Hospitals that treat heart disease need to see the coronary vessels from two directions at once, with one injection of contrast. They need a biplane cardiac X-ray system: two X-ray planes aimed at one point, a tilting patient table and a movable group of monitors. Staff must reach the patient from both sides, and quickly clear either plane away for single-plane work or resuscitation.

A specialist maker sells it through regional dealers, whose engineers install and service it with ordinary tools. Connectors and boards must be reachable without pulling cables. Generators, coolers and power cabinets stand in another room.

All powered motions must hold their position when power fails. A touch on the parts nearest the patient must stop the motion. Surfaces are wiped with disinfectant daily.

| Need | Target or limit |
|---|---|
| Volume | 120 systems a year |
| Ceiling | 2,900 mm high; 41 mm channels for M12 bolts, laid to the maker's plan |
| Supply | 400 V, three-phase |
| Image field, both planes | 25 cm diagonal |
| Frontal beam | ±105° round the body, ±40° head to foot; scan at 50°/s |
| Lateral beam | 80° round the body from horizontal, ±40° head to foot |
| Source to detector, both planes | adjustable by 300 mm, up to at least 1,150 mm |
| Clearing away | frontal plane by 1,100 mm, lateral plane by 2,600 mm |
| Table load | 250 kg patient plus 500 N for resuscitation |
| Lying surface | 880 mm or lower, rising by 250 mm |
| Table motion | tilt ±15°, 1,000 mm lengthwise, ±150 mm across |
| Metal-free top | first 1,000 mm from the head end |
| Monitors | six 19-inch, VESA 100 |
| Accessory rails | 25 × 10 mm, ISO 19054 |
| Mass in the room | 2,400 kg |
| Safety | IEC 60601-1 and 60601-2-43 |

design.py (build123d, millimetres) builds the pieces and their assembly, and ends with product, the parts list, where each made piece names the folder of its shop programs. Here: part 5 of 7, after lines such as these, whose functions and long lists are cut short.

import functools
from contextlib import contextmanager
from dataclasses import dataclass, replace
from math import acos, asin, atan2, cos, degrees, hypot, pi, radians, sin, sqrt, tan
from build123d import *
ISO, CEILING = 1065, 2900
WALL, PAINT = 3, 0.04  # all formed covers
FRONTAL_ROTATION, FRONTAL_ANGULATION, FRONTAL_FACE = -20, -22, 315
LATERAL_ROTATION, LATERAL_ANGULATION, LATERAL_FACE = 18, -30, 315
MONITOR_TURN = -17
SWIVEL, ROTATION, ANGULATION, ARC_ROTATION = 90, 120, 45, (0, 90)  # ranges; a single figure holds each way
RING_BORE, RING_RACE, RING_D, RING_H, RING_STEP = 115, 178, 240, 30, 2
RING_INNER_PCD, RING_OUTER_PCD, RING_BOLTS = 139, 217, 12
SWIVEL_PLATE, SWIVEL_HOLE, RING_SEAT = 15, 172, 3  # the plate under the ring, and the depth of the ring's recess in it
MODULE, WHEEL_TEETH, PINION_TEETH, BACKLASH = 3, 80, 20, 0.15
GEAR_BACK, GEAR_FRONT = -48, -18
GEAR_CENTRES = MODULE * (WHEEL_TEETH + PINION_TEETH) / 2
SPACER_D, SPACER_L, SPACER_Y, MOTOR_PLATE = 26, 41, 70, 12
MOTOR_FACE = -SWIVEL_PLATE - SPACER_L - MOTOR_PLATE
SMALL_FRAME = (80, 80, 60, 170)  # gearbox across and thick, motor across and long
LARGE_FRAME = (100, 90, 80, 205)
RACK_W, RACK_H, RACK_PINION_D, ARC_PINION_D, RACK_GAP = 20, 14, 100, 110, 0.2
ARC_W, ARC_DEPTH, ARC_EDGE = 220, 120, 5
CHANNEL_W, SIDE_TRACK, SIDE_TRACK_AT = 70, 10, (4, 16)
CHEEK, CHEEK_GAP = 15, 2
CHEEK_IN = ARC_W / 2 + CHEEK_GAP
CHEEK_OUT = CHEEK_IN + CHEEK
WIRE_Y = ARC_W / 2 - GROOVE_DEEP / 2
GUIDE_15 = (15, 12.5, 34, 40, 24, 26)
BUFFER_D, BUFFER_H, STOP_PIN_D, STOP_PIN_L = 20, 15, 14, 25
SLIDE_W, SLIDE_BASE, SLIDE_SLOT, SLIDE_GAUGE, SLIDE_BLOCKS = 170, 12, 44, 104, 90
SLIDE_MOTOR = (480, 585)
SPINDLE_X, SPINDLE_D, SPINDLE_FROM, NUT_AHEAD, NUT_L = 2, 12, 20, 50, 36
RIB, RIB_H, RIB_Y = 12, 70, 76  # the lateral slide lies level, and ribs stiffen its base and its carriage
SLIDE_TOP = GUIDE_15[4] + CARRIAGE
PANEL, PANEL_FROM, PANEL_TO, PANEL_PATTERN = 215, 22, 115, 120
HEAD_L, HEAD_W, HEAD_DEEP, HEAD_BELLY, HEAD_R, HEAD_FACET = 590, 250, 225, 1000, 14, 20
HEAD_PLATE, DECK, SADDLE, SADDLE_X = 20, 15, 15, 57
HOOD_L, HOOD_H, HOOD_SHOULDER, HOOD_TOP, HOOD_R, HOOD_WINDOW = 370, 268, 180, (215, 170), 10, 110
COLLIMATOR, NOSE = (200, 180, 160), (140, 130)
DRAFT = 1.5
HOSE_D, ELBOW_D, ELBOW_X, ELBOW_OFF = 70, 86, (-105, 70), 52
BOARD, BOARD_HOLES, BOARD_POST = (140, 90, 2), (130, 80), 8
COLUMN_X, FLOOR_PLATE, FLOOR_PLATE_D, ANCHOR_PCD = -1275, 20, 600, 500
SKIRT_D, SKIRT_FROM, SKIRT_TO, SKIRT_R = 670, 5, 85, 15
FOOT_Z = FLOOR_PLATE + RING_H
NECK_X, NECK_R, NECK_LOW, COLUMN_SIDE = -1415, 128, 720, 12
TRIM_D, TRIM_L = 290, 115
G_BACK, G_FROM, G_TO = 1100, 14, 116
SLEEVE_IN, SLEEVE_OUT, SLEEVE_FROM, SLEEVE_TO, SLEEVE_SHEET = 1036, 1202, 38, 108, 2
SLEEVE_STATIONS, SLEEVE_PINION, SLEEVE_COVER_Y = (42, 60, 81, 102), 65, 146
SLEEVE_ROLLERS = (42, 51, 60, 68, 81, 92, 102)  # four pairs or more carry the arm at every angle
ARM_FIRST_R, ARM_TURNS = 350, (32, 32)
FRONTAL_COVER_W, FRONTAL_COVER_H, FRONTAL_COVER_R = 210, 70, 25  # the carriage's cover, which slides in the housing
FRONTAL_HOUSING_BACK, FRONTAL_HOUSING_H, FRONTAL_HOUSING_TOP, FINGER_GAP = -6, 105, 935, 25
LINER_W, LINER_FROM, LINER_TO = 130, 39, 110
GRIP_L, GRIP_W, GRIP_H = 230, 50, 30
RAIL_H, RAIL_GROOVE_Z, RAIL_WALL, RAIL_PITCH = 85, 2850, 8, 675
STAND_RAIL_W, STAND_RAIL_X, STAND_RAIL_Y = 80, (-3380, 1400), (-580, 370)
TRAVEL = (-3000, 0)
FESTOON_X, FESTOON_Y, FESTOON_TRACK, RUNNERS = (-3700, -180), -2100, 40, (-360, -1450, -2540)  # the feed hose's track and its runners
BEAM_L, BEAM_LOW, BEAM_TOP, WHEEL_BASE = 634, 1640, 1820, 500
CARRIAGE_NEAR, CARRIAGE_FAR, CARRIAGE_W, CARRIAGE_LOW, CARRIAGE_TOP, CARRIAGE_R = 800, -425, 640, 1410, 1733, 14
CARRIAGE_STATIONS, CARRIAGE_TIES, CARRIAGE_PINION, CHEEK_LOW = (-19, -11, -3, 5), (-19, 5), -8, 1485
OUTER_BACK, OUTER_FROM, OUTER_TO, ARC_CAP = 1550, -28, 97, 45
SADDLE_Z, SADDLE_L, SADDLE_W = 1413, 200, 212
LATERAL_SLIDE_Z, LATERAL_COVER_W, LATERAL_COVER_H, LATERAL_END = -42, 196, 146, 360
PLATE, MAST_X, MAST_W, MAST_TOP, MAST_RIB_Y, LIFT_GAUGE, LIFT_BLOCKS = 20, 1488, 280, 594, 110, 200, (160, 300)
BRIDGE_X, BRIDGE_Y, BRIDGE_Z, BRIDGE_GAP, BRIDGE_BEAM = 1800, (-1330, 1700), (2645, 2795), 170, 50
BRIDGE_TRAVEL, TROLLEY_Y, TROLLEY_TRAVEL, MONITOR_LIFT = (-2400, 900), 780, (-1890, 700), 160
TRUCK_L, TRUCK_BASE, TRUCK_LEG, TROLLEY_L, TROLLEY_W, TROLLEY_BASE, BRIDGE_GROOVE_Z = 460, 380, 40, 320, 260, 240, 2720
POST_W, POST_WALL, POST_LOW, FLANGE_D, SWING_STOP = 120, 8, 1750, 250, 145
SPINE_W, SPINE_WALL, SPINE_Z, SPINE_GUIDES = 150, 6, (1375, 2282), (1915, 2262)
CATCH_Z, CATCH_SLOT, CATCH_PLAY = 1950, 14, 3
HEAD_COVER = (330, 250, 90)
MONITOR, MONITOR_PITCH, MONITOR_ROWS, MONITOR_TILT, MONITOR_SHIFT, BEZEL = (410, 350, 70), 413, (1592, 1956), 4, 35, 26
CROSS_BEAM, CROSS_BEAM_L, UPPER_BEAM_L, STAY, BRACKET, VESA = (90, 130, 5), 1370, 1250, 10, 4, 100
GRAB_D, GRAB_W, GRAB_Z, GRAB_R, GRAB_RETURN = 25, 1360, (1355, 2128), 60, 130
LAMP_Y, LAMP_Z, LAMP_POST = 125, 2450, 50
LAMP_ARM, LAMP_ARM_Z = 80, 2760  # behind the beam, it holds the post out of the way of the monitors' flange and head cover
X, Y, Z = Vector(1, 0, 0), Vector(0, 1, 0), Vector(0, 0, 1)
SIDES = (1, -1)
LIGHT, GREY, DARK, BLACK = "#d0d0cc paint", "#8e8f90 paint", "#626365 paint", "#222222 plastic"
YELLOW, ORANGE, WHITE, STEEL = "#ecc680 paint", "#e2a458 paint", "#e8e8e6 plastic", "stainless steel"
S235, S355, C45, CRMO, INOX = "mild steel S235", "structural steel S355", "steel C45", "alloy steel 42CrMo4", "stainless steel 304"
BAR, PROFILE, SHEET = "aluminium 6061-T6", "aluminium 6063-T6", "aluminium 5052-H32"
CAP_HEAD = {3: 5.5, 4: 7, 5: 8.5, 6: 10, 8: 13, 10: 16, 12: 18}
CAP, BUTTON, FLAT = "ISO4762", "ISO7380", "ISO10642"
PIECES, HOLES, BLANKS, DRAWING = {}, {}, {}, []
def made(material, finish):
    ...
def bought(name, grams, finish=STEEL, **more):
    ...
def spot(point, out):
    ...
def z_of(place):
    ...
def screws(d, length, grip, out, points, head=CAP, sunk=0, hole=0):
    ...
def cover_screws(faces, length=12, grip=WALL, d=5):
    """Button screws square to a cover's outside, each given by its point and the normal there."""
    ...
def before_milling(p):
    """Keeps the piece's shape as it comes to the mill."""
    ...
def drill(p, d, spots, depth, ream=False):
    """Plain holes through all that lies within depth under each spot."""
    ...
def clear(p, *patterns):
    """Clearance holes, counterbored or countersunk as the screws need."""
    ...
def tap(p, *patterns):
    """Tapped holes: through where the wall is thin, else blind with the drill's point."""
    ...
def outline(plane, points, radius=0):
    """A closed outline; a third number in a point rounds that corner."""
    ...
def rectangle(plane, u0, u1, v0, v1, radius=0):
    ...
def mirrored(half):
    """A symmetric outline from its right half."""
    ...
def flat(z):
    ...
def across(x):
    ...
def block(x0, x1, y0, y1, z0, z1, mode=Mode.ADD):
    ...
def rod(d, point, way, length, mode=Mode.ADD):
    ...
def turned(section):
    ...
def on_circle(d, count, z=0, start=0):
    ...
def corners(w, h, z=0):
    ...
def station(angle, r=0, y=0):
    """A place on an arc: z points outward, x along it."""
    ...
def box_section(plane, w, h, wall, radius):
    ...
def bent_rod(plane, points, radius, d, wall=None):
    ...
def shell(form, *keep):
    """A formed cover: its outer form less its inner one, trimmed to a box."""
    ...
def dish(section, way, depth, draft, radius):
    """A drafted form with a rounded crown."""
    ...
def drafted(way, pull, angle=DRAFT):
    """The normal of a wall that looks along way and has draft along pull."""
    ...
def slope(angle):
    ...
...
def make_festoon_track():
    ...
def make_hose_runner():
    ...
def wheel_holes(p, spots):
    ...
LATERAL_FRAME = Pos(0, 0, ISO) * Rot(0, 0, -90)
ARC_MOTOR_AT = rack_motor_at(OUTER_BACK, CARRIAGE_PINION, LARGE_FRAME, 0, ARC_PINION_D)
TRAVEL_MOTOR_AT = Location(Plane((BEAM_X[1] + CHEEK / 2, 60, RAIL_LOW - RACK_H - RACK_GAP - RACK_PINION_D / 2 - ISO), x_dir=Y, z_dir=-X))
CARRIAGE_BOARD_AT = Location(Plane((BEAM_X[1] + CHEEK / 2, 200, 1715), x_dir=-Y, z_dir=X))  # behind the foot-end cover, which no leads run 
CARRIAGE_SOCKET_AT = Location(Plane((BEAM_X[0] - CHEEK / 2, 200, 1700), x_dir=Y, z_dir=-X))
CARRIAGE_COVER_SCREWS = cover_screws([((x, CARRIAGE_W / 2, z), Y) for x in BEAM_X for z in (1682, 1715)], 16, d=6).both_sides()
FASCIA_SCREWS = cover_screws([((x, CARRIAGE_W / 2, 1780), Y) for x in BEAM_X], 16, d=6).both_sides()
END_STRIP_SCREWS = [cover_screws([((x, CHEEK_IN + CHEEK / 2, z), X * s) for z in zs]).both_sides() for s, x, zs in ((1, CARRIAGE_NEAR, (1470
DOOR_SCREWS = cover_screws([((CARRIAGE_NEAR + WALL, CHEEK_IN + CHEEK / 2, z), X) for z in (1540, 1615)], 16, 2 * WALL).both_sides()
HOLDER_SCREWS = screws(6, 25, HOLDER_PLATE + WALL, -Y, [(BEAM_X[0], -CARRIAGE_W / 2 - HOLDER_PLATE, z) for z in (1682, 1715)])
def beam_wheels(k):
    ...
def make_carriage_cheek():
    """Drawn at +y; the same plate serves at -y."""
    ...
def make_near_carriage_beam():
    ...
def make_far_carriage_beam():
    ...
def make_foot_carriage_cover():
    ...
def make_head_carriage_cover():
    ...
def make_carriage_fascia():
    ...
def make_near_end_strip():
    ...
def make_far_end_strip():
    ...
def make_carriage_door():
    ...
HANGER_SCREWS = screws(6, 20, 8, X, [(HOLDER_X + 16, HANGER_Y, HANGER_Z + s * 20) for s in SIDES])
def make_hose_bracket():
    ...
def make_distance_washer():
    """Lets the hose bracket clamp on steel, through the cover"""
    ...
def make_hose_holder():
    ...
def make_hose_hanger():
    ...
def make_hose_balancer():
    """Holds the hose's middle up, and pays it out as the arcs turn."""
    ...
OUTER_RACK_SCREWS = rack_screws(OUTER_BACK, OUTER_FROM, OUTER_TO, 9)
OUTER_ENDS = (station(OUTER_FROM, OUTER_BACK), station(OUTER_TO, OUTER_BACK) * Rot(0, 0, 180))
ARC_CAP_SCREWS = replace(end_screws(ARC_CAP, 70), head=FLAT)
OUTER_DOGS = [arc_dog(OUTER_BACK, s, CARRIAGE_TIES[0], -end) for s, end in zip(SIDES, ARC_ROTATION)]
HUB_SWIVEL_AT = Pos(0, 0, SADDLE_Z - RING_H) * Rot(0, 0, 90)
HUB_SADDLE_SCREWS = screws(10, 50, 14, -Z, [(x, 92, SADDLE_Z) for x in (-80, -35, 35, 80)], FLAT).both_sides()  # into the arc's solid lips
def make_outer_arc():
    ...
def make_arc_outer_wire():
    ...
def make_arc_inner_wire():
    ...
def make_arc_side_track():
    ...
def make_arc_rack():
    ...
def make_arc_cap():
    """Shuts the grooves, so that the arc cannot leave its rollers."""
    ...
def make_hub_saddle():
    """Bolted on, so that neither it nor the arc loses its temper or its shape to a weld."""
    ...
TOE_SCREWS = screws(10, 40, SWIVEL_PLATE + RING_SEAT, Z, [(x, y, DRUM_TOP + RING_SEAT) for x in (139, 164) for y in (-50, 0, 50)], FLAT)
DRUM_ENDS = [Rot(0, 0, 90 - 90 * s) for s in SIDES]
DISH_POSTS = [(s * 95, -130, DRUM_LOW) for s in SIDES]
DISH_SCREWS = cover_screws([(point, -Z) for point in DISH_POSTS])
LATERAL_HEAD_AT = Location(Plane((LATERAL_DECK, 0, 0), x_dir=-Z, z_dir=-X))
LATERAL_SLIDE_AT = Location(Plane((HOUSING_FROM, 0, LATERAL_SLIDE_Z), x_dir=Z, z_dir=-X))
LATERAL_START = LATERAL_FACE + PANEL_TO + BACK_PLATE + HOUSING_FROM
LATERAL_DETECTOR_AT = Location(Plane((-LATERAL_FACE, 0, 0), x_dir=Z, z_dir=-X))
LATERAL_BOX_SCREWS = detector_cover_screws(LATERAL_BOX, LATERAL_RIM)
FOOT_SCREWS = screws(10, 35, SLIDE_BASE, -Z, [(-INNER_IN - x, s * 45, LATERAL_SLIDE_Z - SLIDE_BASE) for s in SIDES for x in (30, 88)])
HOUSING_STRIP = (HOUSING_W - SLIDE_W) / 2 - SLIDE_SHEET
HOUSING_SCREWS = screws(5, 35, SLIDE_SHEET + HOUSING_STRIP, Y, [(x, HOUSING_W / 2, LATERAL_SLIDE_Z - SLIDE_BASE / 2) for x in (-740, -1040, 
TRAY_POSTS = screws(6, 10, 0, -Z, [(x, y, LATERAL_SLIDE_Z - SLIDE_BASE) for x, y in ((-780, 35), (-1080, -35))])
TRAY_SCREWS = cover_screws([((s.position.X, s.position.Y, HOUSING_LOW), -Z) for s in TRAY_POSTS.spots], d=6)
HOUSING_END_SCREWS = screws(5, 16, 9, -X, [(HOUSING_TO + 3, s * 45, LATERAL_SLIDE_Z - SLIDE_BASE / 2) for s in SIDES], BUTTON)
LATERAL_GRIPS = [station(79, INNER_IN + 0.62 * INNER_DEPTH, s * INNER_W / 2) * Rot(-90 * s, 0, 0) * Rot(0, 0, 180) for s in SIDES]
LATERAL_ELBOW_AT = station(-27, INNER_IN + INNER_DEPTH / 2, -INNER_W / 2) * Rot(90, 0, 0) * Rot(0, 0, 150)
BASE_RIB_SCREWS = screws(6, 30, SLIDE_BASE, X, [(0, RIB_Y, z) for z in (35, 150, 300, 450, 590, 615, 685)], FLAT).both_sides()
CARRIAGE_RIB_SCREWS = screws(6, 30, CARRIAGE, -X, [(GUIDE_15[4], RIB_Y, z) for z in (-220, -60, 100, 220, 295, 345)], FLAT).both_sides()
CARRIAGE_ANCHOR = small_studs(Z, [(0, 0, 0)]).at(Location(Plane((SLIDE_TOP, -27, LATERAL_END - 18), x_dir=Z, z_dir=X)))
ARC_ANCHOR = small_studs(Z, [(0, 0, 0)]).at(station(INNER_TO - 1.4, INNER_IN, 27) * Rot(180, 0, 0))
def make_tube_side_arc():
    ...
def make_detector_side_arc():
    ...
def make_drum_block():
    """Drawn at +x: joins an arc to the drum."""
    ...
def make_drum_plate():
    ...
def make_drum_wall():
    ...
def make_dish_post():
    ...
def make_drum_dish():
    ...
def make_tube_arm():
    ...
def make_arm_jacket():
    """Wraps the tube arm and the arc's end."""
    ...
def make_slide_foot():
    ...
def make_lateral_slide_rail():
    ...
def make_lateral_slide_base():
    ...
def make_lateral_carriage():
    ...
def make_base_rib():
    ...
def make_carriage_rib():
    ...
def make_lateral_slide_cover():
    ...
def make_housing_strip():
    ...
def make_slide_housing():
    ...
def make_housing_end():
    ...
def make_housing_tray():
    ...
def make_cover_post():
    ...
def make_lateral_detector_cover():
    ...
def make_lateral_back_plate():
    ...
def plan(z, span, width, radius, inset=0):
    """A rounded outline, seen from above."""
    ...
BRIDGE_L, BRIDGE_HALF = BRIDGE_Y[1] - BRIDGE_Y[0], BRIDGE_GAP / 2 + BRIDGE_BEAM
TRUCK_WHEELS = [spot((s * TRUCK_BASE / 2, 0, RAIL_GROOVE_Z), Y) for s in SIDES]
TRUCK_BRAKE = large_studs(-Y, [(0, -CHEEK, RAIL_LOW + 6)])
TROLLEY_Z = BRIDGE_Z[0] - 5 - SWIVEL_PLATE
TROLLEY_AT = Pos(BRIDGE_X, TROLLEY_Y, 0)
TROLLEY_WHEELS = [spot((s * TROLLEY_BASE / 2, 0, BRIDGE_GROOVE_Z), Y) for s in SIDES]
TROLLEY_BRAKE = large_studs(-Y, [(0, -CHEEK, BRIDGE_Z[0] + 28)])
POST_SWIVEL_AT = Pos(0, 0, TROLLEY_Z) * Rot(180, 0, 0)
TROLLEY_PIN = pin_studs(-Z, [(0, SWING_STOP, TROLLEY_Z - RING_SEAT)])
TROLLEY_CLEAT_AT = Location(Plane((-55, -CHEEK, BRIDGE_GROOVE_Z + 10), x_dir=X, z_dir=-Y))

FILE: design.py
@made(BAR, GREY)
def make_truck():
    """Straddles both beams; its wheels look toward +y."""
    leg, shoulder = BRIDGE_HALF + TRUCK_LEG, RAIL_LOW - 10
    with BuildPart() as p:
        extrude(outline(Plane.XZ, mirrored([(BRIDGE_HALF, BRIDGE_Z[1]), (BRIDGE_HALF, BRIDGE_Z[0] + 40), (leg, BRIDGE_Z[0] + 40, 6), (leg, shoulder, 10), (TRUCK_L / 2, shoulder, 10), (TRUCK_L / 2, CEILING - 12, 10)])), CHEEK)
        wheel_holes(p, TRUCK_WHEELS)
        tap(p, TRUCK_BRAKE)
    return p.part


@made(S355, GREY)
def make_trolley_side():
    with BuildPart() as p:
        extrude(outline(Plane.XZ, mirrored([(TROLLEY_L / 2, TROLLEY_Z + SWIVEL_PLATE), (TROLLEY_L / 2, BRIDGE_GROOVE_Z + 35, 20)])), CHEEK)
        wheel_holes(p, TROLLEY_WHEELS)
        tap(p, TROLLEY_BRAKE, CLEAT_SCREWS.at(TROLLEY_CLEAT_AT))
    return p.part


@made(S355, GREY)
def make_trolley_plate():
    with BuildPart() as p:
        extrude(rectangle(flat(TROLLEY_Z - RING_SEAT), -TROLLEY_W / 2, TROLLEY_W / 2, -TROLLEY_L / 2, TROLLEY_L / 2, 12), SWIVEL_PLATE + RING_SEAT)
        rod(SWIVEL_HOLE, (0, 0, TROLLEY_Z - RING_SEAT), Z, SWIVEL_PLATE + RING_SEAT, Mode.SUBTRACT)
        ring_seat(p, POST_SWIVEL_AT, corners(220, 280), drive=False)
        tap(p, TROLLEY_PIN)
    return p.part


@bought("spring plunger M12 with polyamide friction pad, 120 N", 30, threads=stud(12, 1.75, 0, -15))
def make_friction_brake():
    with BuildPart() as p:
        turned([(0, -CHEEK - CHEEK_GAP), (4, -CHEEK - CHEEK_GAP), (4, -CHEEK), (5.4, -CHEEK), (6, 0.6 - CHEEK), (6, 0), (9, 0), (9, 10, 1), (0, 10)])
    return p.part


LAMP_X = BRIDGE_X - BRIDGE_HALF - LAMP_ARM - LAMP_POST / 2
LAMP_SCREWS = screws(5, 60, LAMP_POST, X, [(LAMP_X + LAMP_POST / 2, LAMP_Y, LAMP_Z + z) for z in (20, 70)], BUTTON)
LAMP_NAME, LAMP_MIDDLE = "radiation warning lamp 24 V 5 W", LAMP_X - LAMP_POST / 2 - 36


@made(PROFILE, GREY)
def make_lamp_arm():
    with BuildPart() as p:
        extrude(box_section(Plane((LAMP_X + LAMP_POST / 2, LAMP_Y, LAMP_ARM_Z), x_dir=Y, z_dir=X), LAMP_POST, LAMP_POST, 3, 5), LAMP_ARM)
    return p.part


@made(PROFILE, GREY)
def make_lamp_post():
    with BuildPart() as p:
        extrude(box_section(Plane((LAMP_X, LAMP_Y, LAMP_Z)), LAMP_POST, LAMP_POST, 3, 5), LAMP_ARM_Z + LAMP_POST / 2 - LAMP_Z)
        clear(p, LAMP_SCREWS)
    return p.part


@bought(LAMP_NAME, 600, GREY)
def make_lamp_case():
    with BuildPart() as p:
        extrude(rectangle(flat(LAMP_Z), LAMP_MIDDLE - 36, LAMP_MIDDLE + 36, LAMP_Y - 36, LAMP_Y + 36, 4), 90)
        rod(36, (LAMP_MIDDLE, LAMP_Y, LAMP_Z), Z, 170)
        tap(p, LAMP_SCREWS)
    return p.part


@bought(LAMP_NAME, 30, "#e8b414 plastic")
def make_lamp_dome():
    with BuildPart() as p:
        turned([(0, 0), (0, -42), (20, -42, 19), (20, 0)])
    return p.part


# ======================================================================================================================
# Monitor suspension: column and frame. The screens look toward -y.
# ======================================================================================================================

MONITOR_AT = TROLLEY_AT * Rot(0, 0, MONITOR_TURN)
MONITOR_SWING = 180 - 2 * degrees(asin(STOP_PIN_D / 2 / SWING_STOP))
FLANGE_TOP = TROLLEY_Z - RING_H
POST_TOP = FLANGE_TOP - CHEEK
FLANGE_SCREWS = screws(8, 40, RING_H - RING_STEP, Z, on_circle(RING_INNER_PCD, RING_BOLTS, TROLLEY_Z - RING_STEP))
FLANGE_PIN = pin_studs(Z, [(0, -SWING_STOP, FLANGE_TOP)])
FLANGE_BRAKE = large_studs(-Z, [(0, RING_RACE / 2 + 6, POST_TOP)])
HOIST_KN = 3
HOIST = f"electric linear actuator {HOIST_KN} kN, 10 kN at rest, 15 mm/s, 24 V 120 W, self-locking, with safety nut and limit switches"
HOIST_SCREWS = screws(8, 30, CHEEK, Z, [(s * 20, 0, FLANGE_TOP) for s in SIDES])
HOIST_LOW = POST_LOW + 60
HOIST_PISTON = HOIST_LOW + 30 + MONITOR_LIFT
ROD_SCREW = screws(10, 35, CHEEK, -Z, [(0, 0, SPINE_Z[0] - CHEEK)], FLAT)
CATCH_SCREWS = screws(12, 25, 0, X, [(SPINE_W / 2, 0, CATCH_Z)]).at(Location(), Rot(0, 0, 180))  # they run in the post's slots, and catch the frame if the hoist lets go
CATCH_L = 2 * (MONITOR_LIFT + CATCH_PLAY) + CATCH_SCREWS.d
GUIDE_SCREWS = screws(4, 14, SPINE_WALL, Y, [(0, SPINE_W / 2, PLATE / 2)], FLAT).at(*(Rot(0, 0, a) for a in (0, 90, 270)))
HEAD_SCREWS = cover_screws([((s * 64.5, s * 40, SPINE_Z[1] + WALL), Z) for s in SIDES], d=4)
SPINE_PORT = MONITOR_ROWS[0] - 100
SPINE_EARTH = small_studs(Y, [(0, SPINE_W / 2, SPINE_PORT - 50)])
CROSS_BEAM_Y = -(SPINE_W + CROSS_BEAM[0]) / 2
BEAM_FRONT = -SPINE_W / 2 - CROSS_BEAM[0]
ROWS = [Pos(MONITOR_SHIFT, CROSS_BEAM_Y, z) * Rot(0, a, 0) for z, a in zip(MONITOR_ROWS, (180, 0))]
MONITOR_XS = [k * MONITOR_PITCH for k in (-1, 0, 1)]
BRACKET_W, BRACKET_GAP, BRACKET_TAIL = 130, 7.5, 20
VESA_AT = Pos(0, -CROSS_BEAM[0] / 2 - BRACKET_GAP - BRACKET, 0) * Rot(90 + MONITOR_TILT, 0, 0)
VESA_SCREWS = screws(4, 12, BRACKET, -Z, corners(VESA, VESA, -BRACKET), FLAT)  # VESA 100
BRACKET_SCREWS = screws(6, 12, BRACKET, Z, [(s * 45, 0, CROSS_BEAM[1] / 2 + BRACKET) for s in SIDES])


@made(BAR, GREY)
def make_post_flange():
    with BuildPart() as p:
        with BuildSketch(flat(POST_TOP)):
            Circle(FLANGE_D / 2)
            with Locations((0, -SWING_STOP + 12)):
                RectangleRounded(36, 54, 12)
            with Locations((0, 36), (0, -36)):
                Circle(13, mode=Mode.SUBTRACT)
        extrude(amount=CHEEK)
        drill(p, 15, [s * Pos(0, 0, RING_H + CHEEK - 19) for s in RING_SCREWS.at(Rot(0, 0, -MONITOR_TURN) * POST_SWIVEL_AT).spots], CHEEK)
        clear(p, HOIST_SCREWS)
        tap(p, FLANGE_SCREWS, FLANGE_PIN, FLANGE_BRAKE)
    return p.part


def post_section(plane):
    half, flute = POST_W / 2, 22
    face = [(half - 6, -half), (half, 6 - half), (half, -flute - 3), (half - 3, -flute), (half - 3, flute), (half, flute + 3)]
    rim = [(x * cos(a) - y * sin(a), x * sin(a) + y * cos(a)) for a in (0, pi / 2, pi, 3 * pi / 2) for x, y in face]
    return outline(plane, rim) - rectangle(plane, POST_WALL - half, half - POST_WALL, POST_WALL - half, half - POST_WALL, 6)


@made(PROFILE, GREY)
def make_post():
    with BuildPart() as p:
        extrude(post_section(flat(POST_LOW)), POST_TOP - POST_LOW)
        before_milling(p)
        with BuildSketch(Plane.YZ):
            with Locations((0, CATCH_Z)):
                SlotOverall(CATCH_L, CATCH_SLOT, rotation=90)
        extrude(amount=POST_W, both=True, mode=Mode.SUBTRACT)
    return p.part


@bought(HOIST, 4200, BLACK)
def make_hoist_case():
    with BuildPart() as p:
        extrude(rectangle(flat(HOIST_LOW), -36, 36, -22, 22, 12), POST_TOP - HOIST_LOW)
        rod(32.1, (0, 0, HOIST_PISTON - MONITOR_LIFT), Z, 2 * MONITOR_LIFT + 20, Mode.SUBTRACT)
        rod(25.1, (0, 0, HOIST_LOW), Z, 40, Mode.SUBTRACT)
        tap(p, HOIST_SCREWS)
    return p.part


@bought(HOIST, 1500)
def make_hoist_rod():
    with BuildPart() as p:
        rod(32, (0, 0, HOIST_PISTON), Z, 20)
        rod(25, (0, 0, SPINE_Z[0]), Z, HOIST_PISTON - SPINE_Z[0])
        tap(p, ROD_SCREW)
    return p.part


@made(S235, LIGHT)
def make_spine():
    with BuildPart() as p:
        extrude(box_section(flat(SPINE_Z[0]), SPINE_W, SPINE_W, SPINE_WALL, 10), SPINE_Z[1] - SPINE_Z[0])
        clear(p, GUIDE_SCREWS.at(*(Pos(0, 0, z) for z in SPINE_GUIDES)))
        drill(p, 30, [spot((0, SPINE_W / 2, SPINE_PORT), Y)], SPINE_WALL)
        tap(p, SPINE_EARTH, CATCH_SCREWS)
    return p.part


@made(S235, GREY)
def make_spine_floor():
    with BuildPart() as p:
        extrude(rectangle(flat(SPINE_Z[0]), -SPINE_W / 2 - 35, SPINE_W / 2 + 35, -SPINE_W / 2 - 5, SPINE_W / 2 + 5, 10), -CHEEK)
        clear(p, ROD_SCREW)
    return p.part


@made("acetal (POM)", WHITE)
def make_post_guide():
    """A plain bearing for the post"""
    out, bore = SPINE_W / 2 - SPINE_WALL - 0.25, POST_W / 2 + 0.35
    with BuildPart() as p:
        extrude(rectangle(Plane.XY, -out, out, -out, out, 5), PLATE)
        extrude(rectangle(Plane.XY, -bore, bore, -bore, bore, 6), PLATE, mode=Mode.SUBTRACT)
        tap(p, GUIDE_SCREWS, HEAD_SCREWS.at(Pos(0, 0, -SPINE_GUIDES[1])))
    return p.part


@functools.cache
def head_cover_form(inset):
    w, d, h = HEAD_COVER
    return dish(plan(SPINE_Z[1] + WALL - h - 40, (-w / 2, w / 2), d, 16, inset - 40 * slope(DRAFT)), Z, h + 40 - inset, DRAFT, 8 - inset)


def head_cover_opening():
    return rectangle(flat(SPINE_Z[1]), -POST_W / 2 - 1, POST_W / 2 + 1, -POST_W / 2 - 1, POST_W / 2 + 1, 6)


@made("ABS", "#b9b9b4 paint")
def make_spine_cover():
    with BuildPart() as p:
        shell(head_cover_form, -HEAD_COVER[0], HEAD_COVER[0], -HEAD_COVER[1], HEAD_COVER[1], SPINE_Z[1] + WALL - HEAD_COVER[2], CEILING)
        extrude(head_cover_opening(), 10, both=True, mode=Mode.SUBTRACT)
        clear(p, HEAD_SCREWS)
    return p.part


def monitor_beam(length):
    with BuildPart() as p:
        extrude(box_section(Plane.YZ, *CROSS_BEAM, 8), length / 2, both=True)
        tap(p, BRACKET_SCREWS.at(*(Pos(x, 0, 0) for x in MONITOR_XS)))
    return p.part


@made(S235, GREY)
def make_cross_beam():
    return monitor_beam(CROSS_BEAM_L)


@made(S235, GREY)
def make_upper_cross_beam():
    return monitor_beam(UPPER_BEAM_L)


@made(S235, GREY)
def make_rail_stay():
    """Carries the grab rail from the upper beam's cap."""
    with BuildPart() as p:
        block(UPPER_BEAM_L / 2 + BRACKET, CROSS_BEAM_L / 2, -CROSS_BEAM[0] / 2, STAY - CROSS_BEAM[0] / 2, -55, 55)
    return p.part


@made(S235, GREY)
def make_beam_cap():
    with BuildPart() as p:
        extrude(rectangle(across(CROSS_BEAM_L / 2), -CROSS_BEAM[0] / 2, CROSS_BEAM[0] / 2, -CROSS_BEAM[1] / 2, CROSS_BEAM[1] / 2, 8), BRACKET)
    return p.part


PANEL_X, PANEL_Z = MONITOR_SHIFT + CROSS_BEAM_L / 2, (1390, 1690)
PANEL_SWITCH = large_studs(X, [(PANEL_X + 10, -55, PANEL_Z[1] - 28)])
HANDLE_Y, HANDLE_Z, HANDLE_D, HANDLE_R, HANDLE_OUT = (BEAM_FRONT + 18, -47), 1600, 20, 30, 70


@made(S235, GREY)
def make_switch_panel():
    with BuildPart() as p:
        extrude(rectangle(across(PANEL_X), BEAM_FRONT, -30, *PANEL_Z, 6), 10)
        drill(p, HANDLE_D + 0.1, [spot((PANEL_X + 10, y, HANDLE_Z), X) for y in HANDLE_Y], 10)
        tap(p, PANEL_SWITCH)
    return p.part


@bought("emergency stop button, two channels, 24 V 2 A, M12", 40, "#8c1420 plastic", threads=stud(12, 1.75, 0, -15))
def make_panel_button():
    with BuildPart() as p:
        turned([*shank(12, 15), (11, 0), (11, 6), (15, 6), (15, 16, 6), (0, 16)])
    return p.part


HANDLE_PATH = [(PANEL_X, HANDLE_Y[0]), (PANEL_X + HANDLE_OUT, HANDLE_Y[0]), (PANEL_X + HANDLE_OUT, HANDLE_Y[1]), (PANEL_X, HANDLE_Y[1])]
GRAB_CORNERS = mirrored([(GRAB_W / 2, GRAB_Z[0]), (GRAB_W / 2, GRAB_Z[1]), (GRAB_W / 2 - GRAB_RETURN, GRAB_Z[1])])
GRAB_PATH = GRAB_CORNERS[3:] + GRAB_CORNERS[:3]
GRAB_PLANE = Plane((MONITOR_SHIFT, BEAM_FRONT - GRAB_D / 2, 0), x_dir=X, z_dir=-Y)


@made(S235, ORANGE)
def make_handle():
    with BuildPart() as p:
        bent_rod(flat(HANDLE_Z), HANDLE_PATH, HANDLE_R, HANDLE_D)
    return p.part


@made(S235, ORANGE)
def make_grab_rail():
    with BuildPart() as p:
        bent_rod(GRAB_PLANE, GRAB_PATH, GRAB_R, GRAB_D, 2)
    return p.part


def bracket_line():
    """The bracket's inner face: its tail on the beam, its bend, and its lower edge."""
    top, low = CROSS_BEAM[1] / 2, (VESA_AT * Pos(0, -VESA / 2 - 14, -BRACKET)).position
    return [(BRACKET_TAIL, top), (low.Y - (top - low.Z) * slope(MONITOR_TILT), top), (low.Y, low.Z)]


@made(S235, GREY)
def make_monitor_bracket():
    with BuildPart() as p:
        with BuildSketch(Plane.YZ):
            with BuildLine():
                FilletPolyline(*bracket_line(), radius=BRACKET * 1.5)
                offset(amount=BRACKET, side=Side.RIGHT)
            make_face()
        extrude(amount=BRACKET_W / 2, both=True)
        clear(p, VESA_SCREWS.at(VESA_AT), BRACKET_SCREWS)
    return p.part


MONITOR_NAME = "medical monitor 19 inch, 230 V 45 W, VESA 100"


def monitor_face(z, inset, radius=0):
    return rectangle(flat(z), inset - MONITOR[0] / 2, MONITOR[0] / 2 - inset, inset - MONITOR[1] / 2, MONITOR[1] / 2 - inset, radius)


@bought(MONITOR_NAME, 5600, "#1d1c1a plastic")
def make_monitor():
    """z = 0 on its back."""
    with BuildPart() as p:
        extrude(monitor_face(0, 65, 15), MONITOR[2])
        extrude(monitor_face(MONITOR[2], 0, 5), -MONITOR[2] / 2)
        extrude(monitor_face(MONITOR[2], BEZEL), -6, mode=Mode.SUBTRACT)
        tap(p, VESA_SCREWS)
    return p.part


@bought(MONITOR_NAME, 500, "#6a6c6e plastic")
def make_monitor_glass():
    with BuildPart() as p:
        extrude(monitor_face(MONITOR[2] - 6, BEZEL), 2)
    return p.part


# ======================================================================================================================
# Assembly: each copy's place and body, in the order in which it goes in
# ======================================================================================================================

PLACES, BODIES, ORDER = {}, {"room": []}, [[]]
JOINS, JOINTS, COUPLES, DRIVES, STOPS, LOOPS, SLINGS, CABLES, TOOLS, MOUNTED = ([] for _ in range(10))
FRAMES = [(Location(), "room")]


@contextmanager
def within(place=Location(), body=None):
    """Places, directions and bodies inside count from this frame."""
    FRAMES.append((FRAMES[-1][0] * place, body or FRAMES[-1][1]))
    yield
    FRAMES.pop()


def point(*xyz):
    return [round(v, 3) for v in (FRAMES[-1][0] * Pos(Vector(*xyz))).position]


def direction(way):
    return [round(v, 6) for v in (FRAMES[-1][0] * Pos(way)).position - FRAMES[-1][0].position]


def copy(make, place=Location(), body=None):
    PIECES[make.name] = make
    PLACES.setdefault(make.name, []).append(FRAMES[-1][0] * place)
    name = f"{make.name}-{len(PLACES[make.name])}"
    BODIES.setdefault(body or FRAMES[-1][1], []).append(name)
    return name


def step(names, way=Z, travel=60, **more):
    """way is where they come from: one direction, or a list of moves from their place outward."""
    if isinstance(way, list):
        ORDER[-1].append({"put": names, "path": [direction(move) for move in way], **more})
    else:
        ORDER[-1].append({"put": names, "from": direction(way), "travel": travel, **more})


def put(make, place=Location(), way=Z, travel=60, body=None, **more):
    step([name := copy(make, place, body)], way, travel, **more)
    return name


@contextmanager
def aside(name, way=Z, travel=60, **more):
    """What is put inside is built apart, then goes in as one."""
    ORDER.append([])
    yield
    steps = ORDER.pop()
    ORDER[-1].append({"group": name, "steps": steps})
    step(["@" + name], way, travel, **more)


def fasten(*patterns, make=None, reach=2, then=None, **more):
    """Drives screws, or other threaded parts, one step for each direction; reach is the depth of their well, then the rest of their way.

    Screws and studs in metal are set with medium threadlocker.
    """
    names = []
    for s in patterns:
        ways = {}
        for place in s.spots:
            names.append(copy(make or standard_screw(s.head, s.d, s.length), place))
            ways.setdefault(tuple(round(v, 6) for v in z_of(place)), []).append(names[-1])
        for way, these in ways.items():
            travel = s.length + s.sunk + reach
            step(these, [Vector(way) * travel, *then] if then else Vector(way), travel, **more)
    return names


def screw_down(pattern, rail, runners, length):
    """A rail's screws. runners gives each block's station; the blocks are pushed on along the rail to free the screws under them."""
    reach, turns = (length + CAP_HEAD[pattern.d]) / 2, {}
    for place in pattern.spots:
        x = place.position.X
        covered = any(abs(at - x) < reach for at in runners.values())
        turns.setdefault(tuple(name for name, at in runners.items() if covered and at > x - reach), []).append(place)
    for names, spots in turns.items():
        pushed = {"aside": {name: direction(Plane(rail).x_dir * 2 * reach) for name in names}} if names else {}
        fasten(replace(pattern, spots=tuple(spots)).at(rail), **pushed)


def join(how, first, *others):
    JOINS.extend([other, first, how] for other in others)


def joint(name, kind, on, moves, at, axis, span=None, **more):
    JOINTS.append({"name": name, "type": kind, "on": on, "moves": moves, "at": point(at), "axis": direction(axis), **({"range": span} if span else {}), **more})


def drive(name, motor, rated, speed, overload=2.5):
    """overload is the servo's own, or less where the gearing sets the limit."""
    DRIVES.append({"joint": name, "by": list(motor[:2]), "rated": round(rated), "peak": round(overload * rated), "speed": speed, "brake": True})


def geared(watts, ratio, efficiency):
    """Newton metres from a servo motor at 3000 rpm."""
    return watts / (100 * pi) * ratio * efficiency


def stop(name, at, *pair):
    STOPS.append({"joint": name, "at": at, "between": list(pair)})


def about(angle, axis=Y):
    return {"at": point(0, 0, 0), "axis": direction(axis), "angle": angle}


def fit_gearmotor(name, motor, turn=0):
    """Puts a gearmotor at this frame; its shaft is a body of its own."""
    on, shaft = FRAMES[-1][1], f"{name} pinion"
    names = [copy(motor[0]), copy(motor[1], Rot(0, 0, turn), shaft)]
    joint(shaft, "hinge", on, shaft, (0, 0, 0), Z)
    return names


def fit_ring(inner_body, angle=0):
    """A slewing ring onto its plate; the frame is the swivel set's."""
    step([copy(make_outer_ring), copy(make_inner_ring, Rot(0, 0, angle), inner_body)], Z, 40)
    fasten(RING_SCREWS)


def fit_swivel_drive(name, swing, wheel_body, motor, turn, sense, angle=0, way=-Z):
    """The gear wheel, which stands at angle, and its stops, then the gearmotor on its plate and posts."""
    phase = (180 - WHEEL_TEETH * angle) / PINION_TEETH - turn
    with within(Rot(0, 0, angle), wheel_body):
        wheel = put(make_gear_wheel, way=-Z, travel=160)
        fasten(WHEEL_SCREWS)
        fasten(wheel_stops(swing), make=make_wheel_stop)
    for s in SIDES:
        put(make_drive_post, Pos(GEAR_CENTRES, s * SPACER_Y, -SWIVEL_PLATE - SPACER_L), -Z, 20)
    with within(MOTOR_AT), aside(f"{name} drive", way):
        put(make_motor_plate)
        with within(Rot(0, 0, turn)):
            step(unit := fit_gearmotor(name, motor, phase), -Z)
            fasten(motor_screws(MOTOR_PLATE))
            pinion = put(make_pinion, Pos(0, 0, GEAR_BACK - MOTOR_FACE) * Rot(0, 0, phase), body=f"{name} pinion")
    fasten(SPACER_SCREWS)
    join("press", unit[1], pinion)
    COUPLES.append({"follows": f"{name} pinion", "drive": name, "ratio": sense * WHEEL_TEETH / PINION_TEETH, "between": [pinion, wheel]})
    return unit


def fit_rack_drive(name, motor, frame, way, make=make_rack_pinion):
    """A gearmotor with its rack pinion, onto the cheek behind it."""
    with aside(f"{name} drive", way, 150):
        step(unit := fit_gearmotor(name, motor))
        pinion = put(make, Pos(0, 0, CHEEK_IN - frame[1] - RACK_W / 2), body=f"{name} pinion")
    fasten(motor_back_screws(frame))
    join("press", unit[1], pinion)
    return unit, pinion


def fit_rollers(back, angles, way):
    step([copy(make_track_roller, s) for s in roller_spots(back, angles, way)], -Y * way, 30)
    step([copy(make_roller_nut, s * Pos(0, 0, -CHEEK - 8)) for s in roller_spots(back, angles, way)], Y * way, 15)


def fit_tie(name, way, travel, lanes):
    with aside(name, way, travel):
        put(make_cheek_tie)
        fasten(SIDE_ROLLERS, make=make_side_roller)
        fasten(*(LANE_STOPS[s] for s in lanes), make=make_stop_dog)
        fasten(*(LANE_SENSORS[s] for s in lanes), make=make_limit_sensor)
        put(make_tie_shim, way=-Y, travel=10)
    fasten(TIE_SCREWS)


def fit_dowels(seat, spots):
    for place in spots:
        join("press", seat, put(make_dowel, place * Pos(0, 0, -DOWEL_IN), z_of(place), DOWEL_L))


def fit_tracks(arc, wires, lining, a0, a1):
    """The steel tracks slide into their seats from the arc's end, on structural adhesive; lips and end plates keep them in"""
    middle = (a0 + a1) / 2
    for s in SIDES:
        for make in wires:
            join("glue", arc, put(make, Pos(0, s * WIRE_Y, 0), Y * s, turn=about(a1 - a0 + 2)))
        place = station(middle) * Rot(0, 0, 90 - 90 * s) * station(-middle) * Pos(0, (CHANNEL_W + SIDE_TRACK) / 2, 0)
        join("glue", arc, put(lining, place, Y * s, turn=about(a1 - a0 + 2)))


def weld_head(arm):
    """The tube head's plate and deck, onto an arm."""
    plate = put(make_head_plate, way=X)
    deck = put(make_tube_deck, way=X)
    join("weld", plate, arm, deck)
    join("weld", deck, *(put(make_hood_block, Rot(0, 0, a) * HOOD_BLOCK_AT) for a in (0, 180)))


def fit_head():
    put(make_xray_tube, way=-Z, travel=40)
    fasten(TUBE_SCREWS)
    step([copy(make_tube_saddle, Pos(s * SADDLE_X, 0, 0)) for s in SIDES], -Z, 170)
    fasten(SADDLE_SCREWS)
    fasten(DECK_EARTH, make=make_earth_stud)
    collimator = put(make_collimator)
    fasten(COLLIMATOR_SCREWS)
    join("glue", collimator, put(make_hood_sensor, travel=HOOD_H - COLLIMATOR[2]))
    cover = put(make_tube_cover, way=-Z, travel=HEAD_DEEP)
    for s, place in zip(SIDES, TUB_PANELS_AT):
        put(make_tube_side_panel, place, Y * s, 10)
        join("glue", cover, put(make_tube_neck_panel, place, Y * s, 10))
    fasten(TUB_SCREWS)
    hood = put(make_collimator_hood, travel=HOOD_H)
    fasten(HOOD_SCREWS)
    join("glue", hood, put(make_beam_window, travel=10))


def fit_ribs(make, pattern, way):
    step([copy(make, Pos(0, (s - 1) * RIB_Y, 0)) for s in SIDES], way)
    fasten(pattern)

def build_slide(name, slide, base, rail, carriage, ribs=False):
    """Base, guides, carriage and ball screw of a detector slide."""
    put(base, way=X)
    if ribs:
        fit_ribs(make_base_rib, BASE_RIB_SCREWS, -X)
    blocks = []
    for place in slide.rails:
        runners = {copy(make_slide_block, place * Pos(x, 0, 0), name): x for x in slide.stations}
        blocks.append([*runners])
        step([copy(rail, place), *runners], X)
        screw_down(rail_screws(GUIDE_15, slide.rail, slide.pitch), place, runners, GUIDE_15[3])
    buffers = fasten(slide.buffers, make=make_buffer)
    with within(body=name):
        if ribs:
            with aside(f"{name} carriage", X):
                put(carriage)
                fit_ribs(make_carriage_rib, CARRIAGE_RIB_SCREWS, X)
                fasten(CARRIAGE_ANCHOR, make=make_chain_anchor)
        else:
            put(carriage, way=X)
        fasten(slide.block_screws)
    step(unit := [copy(make_slide_motor), copy(make_slide_spindle, body=f"{name} spindle"), copy(make_slide_nut, slide.nut_at, name)], -X)
    fasten(SLIDE_MOTOR_SCREWS)
    with within(body=name):
        fasten(NUT_SCREWS.at(slide.nut_at))
    on = FRAMES[-1][1]
    joint(name, "slide", on, name, (GUIDE_15[4] / 2, 0, slide.middle), Z, slide.range)
    joint(f"{name} spindle", "hinge", on, f"{name} spindle", (SPINDLE_X, 0, SLIDE_MOTOR[0]), Z)
    COUPLES.append({"follows": f"{name} spindle", "drive": name, "ratio": -360 / 5, "between": unit[1:], "unit": True})
    drive(name, unit, geared(100, 2 * 2 * pi / 0.005, 0.85), 60)
    for k in (0, 1):
        stop(name, slide.range[k], blocks[0][k], buffers[k])


def fit_detector(lift, cover, pattern):
    """Panel, grid and cover, under a back plate."""
    if lift:
        step([copy(make_spacer, Pos(x, y, PANEL_TO)) for x, y, _ in corners(PANEL_PATTERN, PANEL_PATTERN)], -Z, 20)
    panel = put(make_flat_detector, way=-Z)
    back = panel_screws(lift)
    fasten(replace(back, spots=back.spots[:2]), then=[X * 150])
    fasten(replace(back, spots=back.spots[2:]))
    join("glue", panel, put(make_detector_sensor, way=-Z))
    put(make_grid, way=-Z)
    fasten(GRID_SCREWS)
    put(cover, way=-Z, travel=200)
    fasten(pattern)
    TOOLS.append({"on": panel, "at": point(0, 0, 0), "payload_kg": 1})  # a stand's load is its own tube and detector; this is for drapes


def fit_board(place):
    with within(place):
        fasten(BOARD_POSTS, make=make_board_post)
        put(make_interface_board, Pos(0, 0, BOARD_POST), travel=20)
        fasten(BOARD_SCREWS)


def fit_on(make, place, pattern, travel=40):
    """A part that comes down on its seat and is screwed there."""
    with within(place):
        name = put(make, travel=travel)
        fasten(pattern, reach={make_hose_elbow: ELBOW_D, make_grip: GRIP_H}.get(make, 2))
    return name


def fit_inlet(place, cleat=None):
    fit_on(make_connector, place, SOCKET_SCREWS)
    fasten(EARTH_STUD.at(place), make=make_earth_stud)
    if cleat:
        fit_on(make_cable_cleat, place * cleat, CLEAT_SCREWS)


SLEEVE_FRAME = Pos(0, 0, ISO) * Rot(FRONTAL_ROTATION, 0, 0)
G_FRAME = SLEEVE_FRAME * Rot(0, FRONTAL_ANGULATION, 0)

# A stand has its whole range while the other is parked and its tube is clear of the table; the controller keeps them apart in between
LATERAL_PARKED, FRONTAL_PARKED = {"travel": TRAVEL[0]}, {"swivel": -SWIVEL}
SQUARE = {"rotation": -FRONTAL_ROTATION, "angulation": -FRONTAL_ANGULATION, "lateral rotation": -LATERAL_ROTATION, "lateral angulation": -LATERAL_ANGULATION}


def build_floor_stand():
    MOUNTED.append(put(make_stand_floor_plate))
    with within(body="column"):
        with aside("column", Z, 100):
            foot = put(make_column_foot)
            sides = [put(make_column_side, Pos(0, s * (NECK_R + COLUMN_SIDE / 2), 0)) for s in SIDES]
            head, back = put(make_column_head, way=X, travel=200), put(make_column_back, way=-X)
            join("weld", foot, *sides)
            for s, plate, wings in zip(SIDES, sides, ((make_far_rear_wing, make_far_front_wing), (make_near_rear_wing, make_near_front_wing))):
                join("weld", plate, head, back, *(put(make, way=Y * s) for make in wings))
            join("weld", put(make_column_yoke, travel=200), head, *sides)
            with within(SWIVEL_AT):
                fit_ring("room")
        with within(SWIVEL_AT):
            drive("swivel", fit_swivel_drive("swivel", SWIVEL, "room", SWIVEL_MOTOR, 0, -1, way=[Z * -150, X * -450]), geared(200, 1200, 0.6), 12)
        for s in SIDES:
            put(make_base_skirt, Pos(COLUMN_X, 0, 0) * Rot(0, 0, 90 - 90 * s) * Pos(-COLUMN_X, 0, 0), X * s, SKIRT_D / 2)
        fasten(SKIRT_SCREWS)
        fit_board(COLUMN_BOARD_AT)
        fit_inlet(COLUMN_SOCKET_AT, CLEAT_BELOW)
        fit_on(make_loom_cleat, LOOM_CLEAT_AT, LOOM_CLEAT_SCREWS)
        fasten(HATCH_POSTS, make=make_hatch_post)
    joint("swivel", "hinge", "room", "column", (COLUMN_X, 0, FOOT_Z - RING_H / 2), Z, [-SWIVEL, SWIVEL], after=LATERAL_PARKED)

    with within(ROTATION_AT, "column"):
        fit_ring("sleeve", FRONTAL_ROTATION)
        hub = put(make_rotation_hub, Rot(0, 0, FRONTAL_ROTATION), body="sleeve")
        drive("rotation", fit_swivel_drive("rotation", ROTATION, "sleeve", ROTATION_MOTOR, 180, -1, FRONTAL_ROTATION), geared(1000, 320, 0.85), 55, 1.5)
        joint("rotation", "hinge", "column", "sleeve", (0, 0, RING_H / 2), Z, [-ROTATION - FRONTAL_ROTATION, ROTATION - FRONTAL_ROTATION], after=LATERAL_PARKED)
    with within(body="column"):
        put(make_column_front_cover, way=X, travel=520)
        put(make_column_rear_cover, way=-X, travel=450)
        fasten(FRONT_COVER_SCREWS, REAR_COVER_SCREWS)
        for s in SIDES:
            fit_on(make_hose_elbow, column_elbow_at(s), elbow_screws(30, WALL))
        put(make_column_hatch, way=-X, travel=20)
        fasten(HATCH_SCREWS)

    with within(SLEEVE_FRAME, "sleeve"):
        with within(HUB_AT):
            fit_on(make_hub_trim, Location(), TRIM_SCREWS, TRIM_L)
            fit_dowels(hub, HUB_DOWELS)
        fit_dowels(put(make_hub_block, way=X), CHEEK_DOWELS[1] + CHEEK_DOWELS[-1])
        fasten(HUB_SCREWS.at(HUB_AT))
        for s, place in zip(SIDES, (Location(), Pos(0, -CHEEK_IN - CHEEK_OUT, 0))):
            with aside(f"sleeve cheek {s:+}", Y * s):
                put(make_sleeve_cheek, place)
                fit_rollers(G_BACK, SLEEVE_ROLLERS, s)
        fasten(HUB_BLOCK_SCREWS)
        for a in SLEEVE_STATIONS:
            with within(station(a, G_BACK)):
                fit_tie(f"sleeve tie {a}", Z if a < 90 else [X * -180, Z * -300], 100, [s for s in SIDES if SLEEVE_LIMITS[s] == a])
        with within(SLEEVE_MOTOR_AT):
            unit, pinion = fit_rack_drive("angulation", ANGULATION_MOTOR, SMALL_FRAME, Y)
        for make, (a0, a1) in zip((make_upper_sleeve_back, make_lower_sleeve_back), SLEEVE_BACKS):
            put(make, way=z_of(station((a0 + a1) / 2)), travel=10)
        step([copy(make_elbow_post, SLEEVE_ELBOW_AT * Pos(x, 0, CHEEK_OUT - SLEEVE_COVER_Y)) for x, _, _ in ELBOW_SEATS], -Y, 20)
        put(make_far_sleeve_cover, way=Y)
        put(make_near_sleeve_cover, SLEEVE_FLIP, -Y)
        fasten(SLEEVE_COVER_SCREWS)
        put(make_hose_elbow, SLEEVE_ELBOW_AT, -Y)
        fasten(SLEEVE_ELBOW_SCREWS, reach=ELBOW_D)
        joint("angulation", "hinge", "sleeve", "G-arm", (0, 0, 0), Y, [-ANGULATION - FRONTAL_ANGULATION, ANGULATION - FRONTAL_ANGULATION], after=LATERAL_PARKED)

    with within(G_FRAME, "G-arm"):
        with aside("G-arm", X, 300, turn=about(G_TO - FRONTAL_ANGULATION - SLEEVE_FROM + 3)):
            arc = put(make_g_arc)
            gussets = [put(make, way=-Z) for make in (make_far_gusset, make_near_gusset)]
            join("weld", arc, *gussets)
            belly = put(make_gusset_belly, way=-Z, travel=200)
            put(make_balance_weight, way=X, travel=300)
            join("weld", belly, *gussets)
            fasten(WEIGHT_SCREWS)
            fasten(FRONTAL_ANCHOR, make=make_chain_anchor)
            fit_tracks(arc, (make_g_outer_wire, make_g_inner_wire), make_g_side_track, G_FROM, G_TO)
            fasten(G_DOGS[0], make=make_stop_dog)
            rack = put(make_g_rack, way=z_of(station((G_FROM + G_TO) / 2)), travel=30)
            fasten(G_RACK_SCREWS)
            put(make_arc_liner, way=[z_of(station((LINER_FROM + LINER_TO) / 2)) * -4, Y * ARC_W])
            fasten(LINER_SCREWS)
        fasten(G_DOGS[1], make=make_stop_dog)
        ratio = (G_BACK + RACK_GAP) / (RACK_PINION_D / 2)
        COUPLES.append({"follows": "angulation pinion", "drive": "angulation", "ratio": ratio, "between": [pinion, rack], "unit": True})
        drive("angulation", unit, geared(400, 45 * ratio, 0.85), 18)
        with within(G_ENDS[0]):
            put(make_g_end_plate, way=X, travel=20)
            fasten(G_END_SCREWS)
        with aside("lower arm", drafted(X, -Z, sum(ARM_TURNS)), 20):
            arm = put(make_lower_arm)
            with within(G_ENDS[1]):
                join("weld", arm, put(make_arm_flange, way=-X))
            with within(FRONTAL_HEAD_AT):
                weld_head(arm)
                fit_head()
        fasten(G_END_SCREWS.at(G_ENDS[1]))
        fit_on(make_hose_elbow, G_ELBOW_AT, elbow_screws())
        with aside("frontal slide", X), within(FRONTAL_SLIDE_AT):
            build_slide("frontal detector", FRONTAL_SLIDE, make_frontal_slide_base, make_frontal_slide_rail, make_frontal_carriage)
            with within(FRONTAL_SLIDE_AT.inverse()):
                put(make_slide_cap, way=-X)
                fasten(CAP_SCREWS)
        fasten(BASE_SCREWS, reach=SLIDE_TOP + 5)
        step([copy(make_slide_shroud)], Y)
        step([copy(make_slide_shroud, SHROUD_FLIP)], -Y)
        fasten(SHROUD_SCREWS)
        for place in FRONTAL_GRIPS:
            fit_on(make_grip, place, GRIP_SCREWS)
        with within(body="frontal detector"):
            put(make_frontal_back_plate, FRONTAL_DETECTOR_AT, -Z)
            fasten(carriage_screws(FRONTAL_START).at(FRONTAL_SLIDE_AT))
            with within(FRONTAL_DETECTOR_AT):
                fit_detector(SPACER_L, make_frontal_detector_cover, FRONTAL_BOX_SCREWS)
            with within(FRONTAL_SLIDE_AT):
                put(make_frontal_slide_cover, way=X, travel=80)
                fasten(slide_cover_screws(FRONTAL_COVER_W, FRONTAL_START, FRONTAL_END))
        put(make_frontal_slide_housing, FRONTAL_SLIDE_AT, X, FRONTAL_HOUSING_H + 10)
        fasten(FRONTAL_HOUSING_SCREWS)


OUTER_FRAME = LATERAL_FRAME * Rot(0, LATERAL_ROTATION, 0)
INNER_FRAME = OUTER_FRAME * Rot(0, 0, LATERAL_ANGULATION)


def fit_wheels(spots):
    step(names := [copy(make_rail_wheel, s) for s in spots], z_of(spots[0]), 30)
    step([copy(make_roller_nut, s * Pos(0, 0, -CHEEK - 8)) for s in spots], -z_of(spots[0]), 15)
    return names

def build_ceiling_stand():
    for make, place, inward in ((make_near_stand_rail, NEAR_RAIL_AT, Y), (make_far_stand_rail, FAR_RAIL_AT, -Y)):
        MOUNTED.append(rail := put(make, place, -Z))
        join("glue", rail, put(make_rail_track, place, inward, 40))
    travel_rack = put(make_travel_rack, way=-Z)
    fasten(TRAVEL_RACK_SCREWS)
    with aside("carriage", X, STAND_RAIL_X[1] + BEAM_L), within(LATERAL_FRAME, "carriage"):
        cheeks = [put(make_carriage_cheek)]
        beams = [put(make_near_carriage_beam), put(make_far_carriage_beam)]
        cheeks.append(put(make_carriage_cheek, Pos(0, -CHEEK_IN - CHEEK_OUT, 0), -Z))
        for beam in beams:
            join("weld", beam, *cheeks)
        wheels = [fit_wheels(beam_wheels(k)) for k in (0, 1)]
        for s in SIDES:
            fit_rollers(OUTER_BACK, CARRIAGE_STATIONS, s)
        for a in CARRIAGE_TIES:
            with within(station(a, OUTER_BACK)):
                fit_tie(f"carriage tie {a}", drafted(Z, X, 15) if a > 0 else -X, 90, SIDES * (a == CARRIAGE_TIES[0]))
        with within(ARC_MOTOR_AT):
            arc_unit, arc_pinion = fit_rack_drive("lateral rotation", ARC_MOTOR, LARGE_FRAME, Y, make_arc_pinion)
        with within(TRAVEL_MOTOR_AT):
            step(unit := fit_gearmotor("travel", TRAVEL_MOTOR), -Z)
            fasten(motor_screws(CHEEK))
            pinion = put(make_rack_pinion, Pos(0, 0, TRAVEL_PINION), body="travel pinion")
            join("press", unit[1], pinion)
        fit_board(CARRIAGE_BOARD_AT)
        fit_inlet(CARRIAGE_SOCKET_AT, CLEAT_BESIDE)
        with within(Rot(0, LATERAL_ROTATION, 0), "outer arc"):
            with aside("outer arc", -Z, 300, turn=about(-(LATERAL_ROTATION - OUTER_FROM + 11))):
                arc = put(make_outer_arc)
                put(make_hub_saddle, way=-Z)
                fasten(HUB_SADDLE_SCREWS)
                fit_tracks(arc, (make_arc_outer_wire, make_arc_inner_wire), make_arc_side_track, OUTER_FROM, OUTER_TO)
                rack = put(make_arc_rack, way=z_of(station((OUTER_FROM + OUTER_TO) / 2)), travel=40)
                fasten(OUTER_RACK_SCREWS)
            fasten(*OUTER_DOGS, make=make_stop_dog)
            for end in OUTER_ENDS:
                with within(end):
                    put(make_arc_cap, way=X, travel=20)
                    fasten(ARC_CAP_SCREWS)
        joint("lateral rotation", "hinge", "carriage", "outer arc", (0, 0, 0), Y, [end - LATERAL_ROTATION for end in ARC_ROTATION], after=FRONTAL_PARKED)
    buffers = fasten(TRAVEL_BUFFERS, make=make_buffer)
    joint("travel", "slide", "room", "carriage", (0, sum(STAND_RAIL_Y) / 2, RAIL_GROOVE_Z), X, list(TRAVEL), after=SQUARE)
    for k in (0, 1):
        stop("travel", TRAVEL[k], wheels[1][1 - k], buffers[k])
    COUPLES.append({"follows": "travel pinion", "drive": "travel", "ratio": -degrees(2 / RACK_PINION_D), "between": [pinion, travel_rack], "unit": True})
    drive("travel", unit, geared(200, 50, 0.85) / (RACK_PINION_D / 2000), 120)
    MOUNTED.append(put(make_connector, CEILING_SOCKET_AT, -Z))
    MOUNTED.append(track := copy(make_festoon_track))
    step([track, *(copy(make_hose_runner, Pos(x, FESTOON_Y, 0), f"runner {k}") for k, x in enumerate(RUNNERS))], -Z)
    for k, x in enumerate(RUNNERS):
        share = 1 - k / len(RUNNERS)  # the hose tows them
        joint(f"runner {k}", "slide", "room", f"runner {k}", (x, FESTOON_Y, CEILING - FESTOON_TRACK / 2), X)
        COUPLES.append({"follows": f"runner {k}", "drive": "travel", "ratio": share, "cable": True})
    ratio = (OUTER_BACK + RACK_GAP) / (ARC_PINION_D / 2)
    COUPLES.append({"follows": "lateral rotation pinion", "drive": "lateral rotation", "ratio": ratio, "between": [arc_pinion, rack], "unit": True})
    drive("lateral rotation", arc_unit, geared(600, 75 * ratio, 0.8), 8)

    with within(LATERAL_FRAME, "carriage"):
        put(make_foot_carriage_cover, way=Y, travel=200)
        put(make_head_carriage_cover, way=-Y, travel=200)
        step([copy(make_distance_washer, place * Pos(0, 0, -HOLDER_SCREWS.grip)) for place in HOLDER_SCREWS.spots], -Y, 10)
        with aside("hose holder", -Y):
            bracket, holder = put(make_hose_bracket), put(make_hose_holder, way=-Y)
            join("weld", holder, bracket, put(make_hose_hanger, way=-Z))
            put(make_hose_balancer, way=X)
            fasten(HANGER_SCREWS)
        fasten(HOLDER_SCREWS, replace(CARRIAGE_COVER_SCREWS, spots=CARRIAGE_COVER_SCREWS.spots[:4] + CARRIAGE_COVER_SCREWS.spots[6:]))
        put(make_carriage_fascia, way=Y)
        put(make_carriage_fascia, Pos(0, WALL - CARRIAGE_W, 0), -Y)
        put(make_near_end_strip, way=X)
        put(make_far_end_strip, way=-X)
        put(make_carriage_door, way=X)
        fasten(FASCIA_SCREWS, *END_STRIP_SCREWS, DOOR_SCREWS)

    with within(INNER_FRAME, "inner arc"):
        with aside("inner arc", -Z):
            plate = put(make_drum_plate)
            walls = [put(make_drum_wall, end, Y * s) for s, end in zip(SIDES, DRUM_ENDS)]
            join("weld", plate, *walls, *(put(make_dish_post, Pos(x, y, 0), -Z) for x, y, _ in DISH_POSTS))
            with aside("tube side", -Z, 80):
                root, near = put(make_drum_block, DRUM_ENDS[0]), put(make_tube_side_arc, way=X)
                join("weld", near, root, arm := put(make_tube_arm, way=-Z), jacket := put(make_arm_jacket, way=X, travel=120))
                join("weld", arm, jacket)
                with within(LATERAL_HEAD_AT):
                    weld_head(arm)
            with aside("detector side", -Z, 80):
                root, far = put(make_drum_block, DRUM_ENDS[1]), put(make_detector_side_arc, way=-X)
                join("weld", far, root, put(make_slide_foot, way=-Z))
            fasten(TOE_SCREWS.at(*DRUM_ENDS))
            fasten(ARC_ANCHOR, make=make_chain_anchor)
            with within(HUB_SWIVEL_AT):
                fit_ring("outer arc", -LATERAL_ANGULATION)
        with within(HUB_SWIVEL_AT):
            drive("lateral angulation", fit_swivel_drive("lateral angulation", ANGULATION, "outer arc", SWIVEL_MOTOR, 0, 1, -LATERAL_ANGULATION), geared(200, 1200, 0.6), 8)
        joint("lateral angulation", "hinge", "outer arc", "inner arc", (0, 0, SADDLE_Z - RING_H / 2), Z, [-ANGULATION - LATERAL_ANGULATION, ANGULATION - LATERAL_ANGULATION],
              after={**FRONTAL_PARKED, "lateral rotation": -LATERAL_ROTATION, "lateral detector": LATERAL_SLIDE.range[1]})
        put(make_drum_dish, way=-Z, travel=120)
        fasten(DISH_SCREWS)
        with within(LATERAL_HEAD_AT):
            fit_head()
        fit_on(make_hose_elbow, LATERAL_ELBOW_AT, elbow_screws())
        for place in LATERAL_GRIPS:
            fit_on(make_grip, place, GRIP_SCREWS)
        with aside("lateral slide", -Z), within(LATERAL_SLIDE_AT):
            build_slide("lateral detector", LATERAL_SLIDE, make_lateral_slide_base, make_lateral_slide_rail, make_lateral_carriage, ribs=True)
            with within(body="lateral detector"):
                with within(LATERAL_SLIDE_AT.inverse() * LATERAL_DETECTOR_AT):
                    put(make_lateral_back_plate, way=-Z)
                fasten(carriage_screws(LATERAL_START))
                with within(LATERAL_SLIDE_AT.inverse() * LATERAL_DETECTOR_AT):
                    fit_detector(0, make_lateral_detector_cover, LATERAL_BOX_SCREWS)
                put(make_lateral_slide_cover, way=X, travel=LATERAL_COVER_H)
                fasten(slide_cover_screws(LATERAL_COVER_W, LATERAL_START, LATERAL_END))
        fasten(FOOT_SCREWS)
        put(make_housing_strip, way=Y)
        put(make_housing_strip, Pos(0, -SLIDE_W - HOUSING_STRIP, 0), -Y)
        put(make_slide_housing, way=[X * 200, Z * 220, Y * 500])
        put(make_housing_end, way=-X, travel=14)
        fasten(HOUSING_SCREWS, HOUSING_END_SCREWS)
        fasten(TRAY_POSTS, make=make_cover_post)
        put(make_housing_tray, way=-Z, travel=100)
        fasten(TRAY_SCREWS)
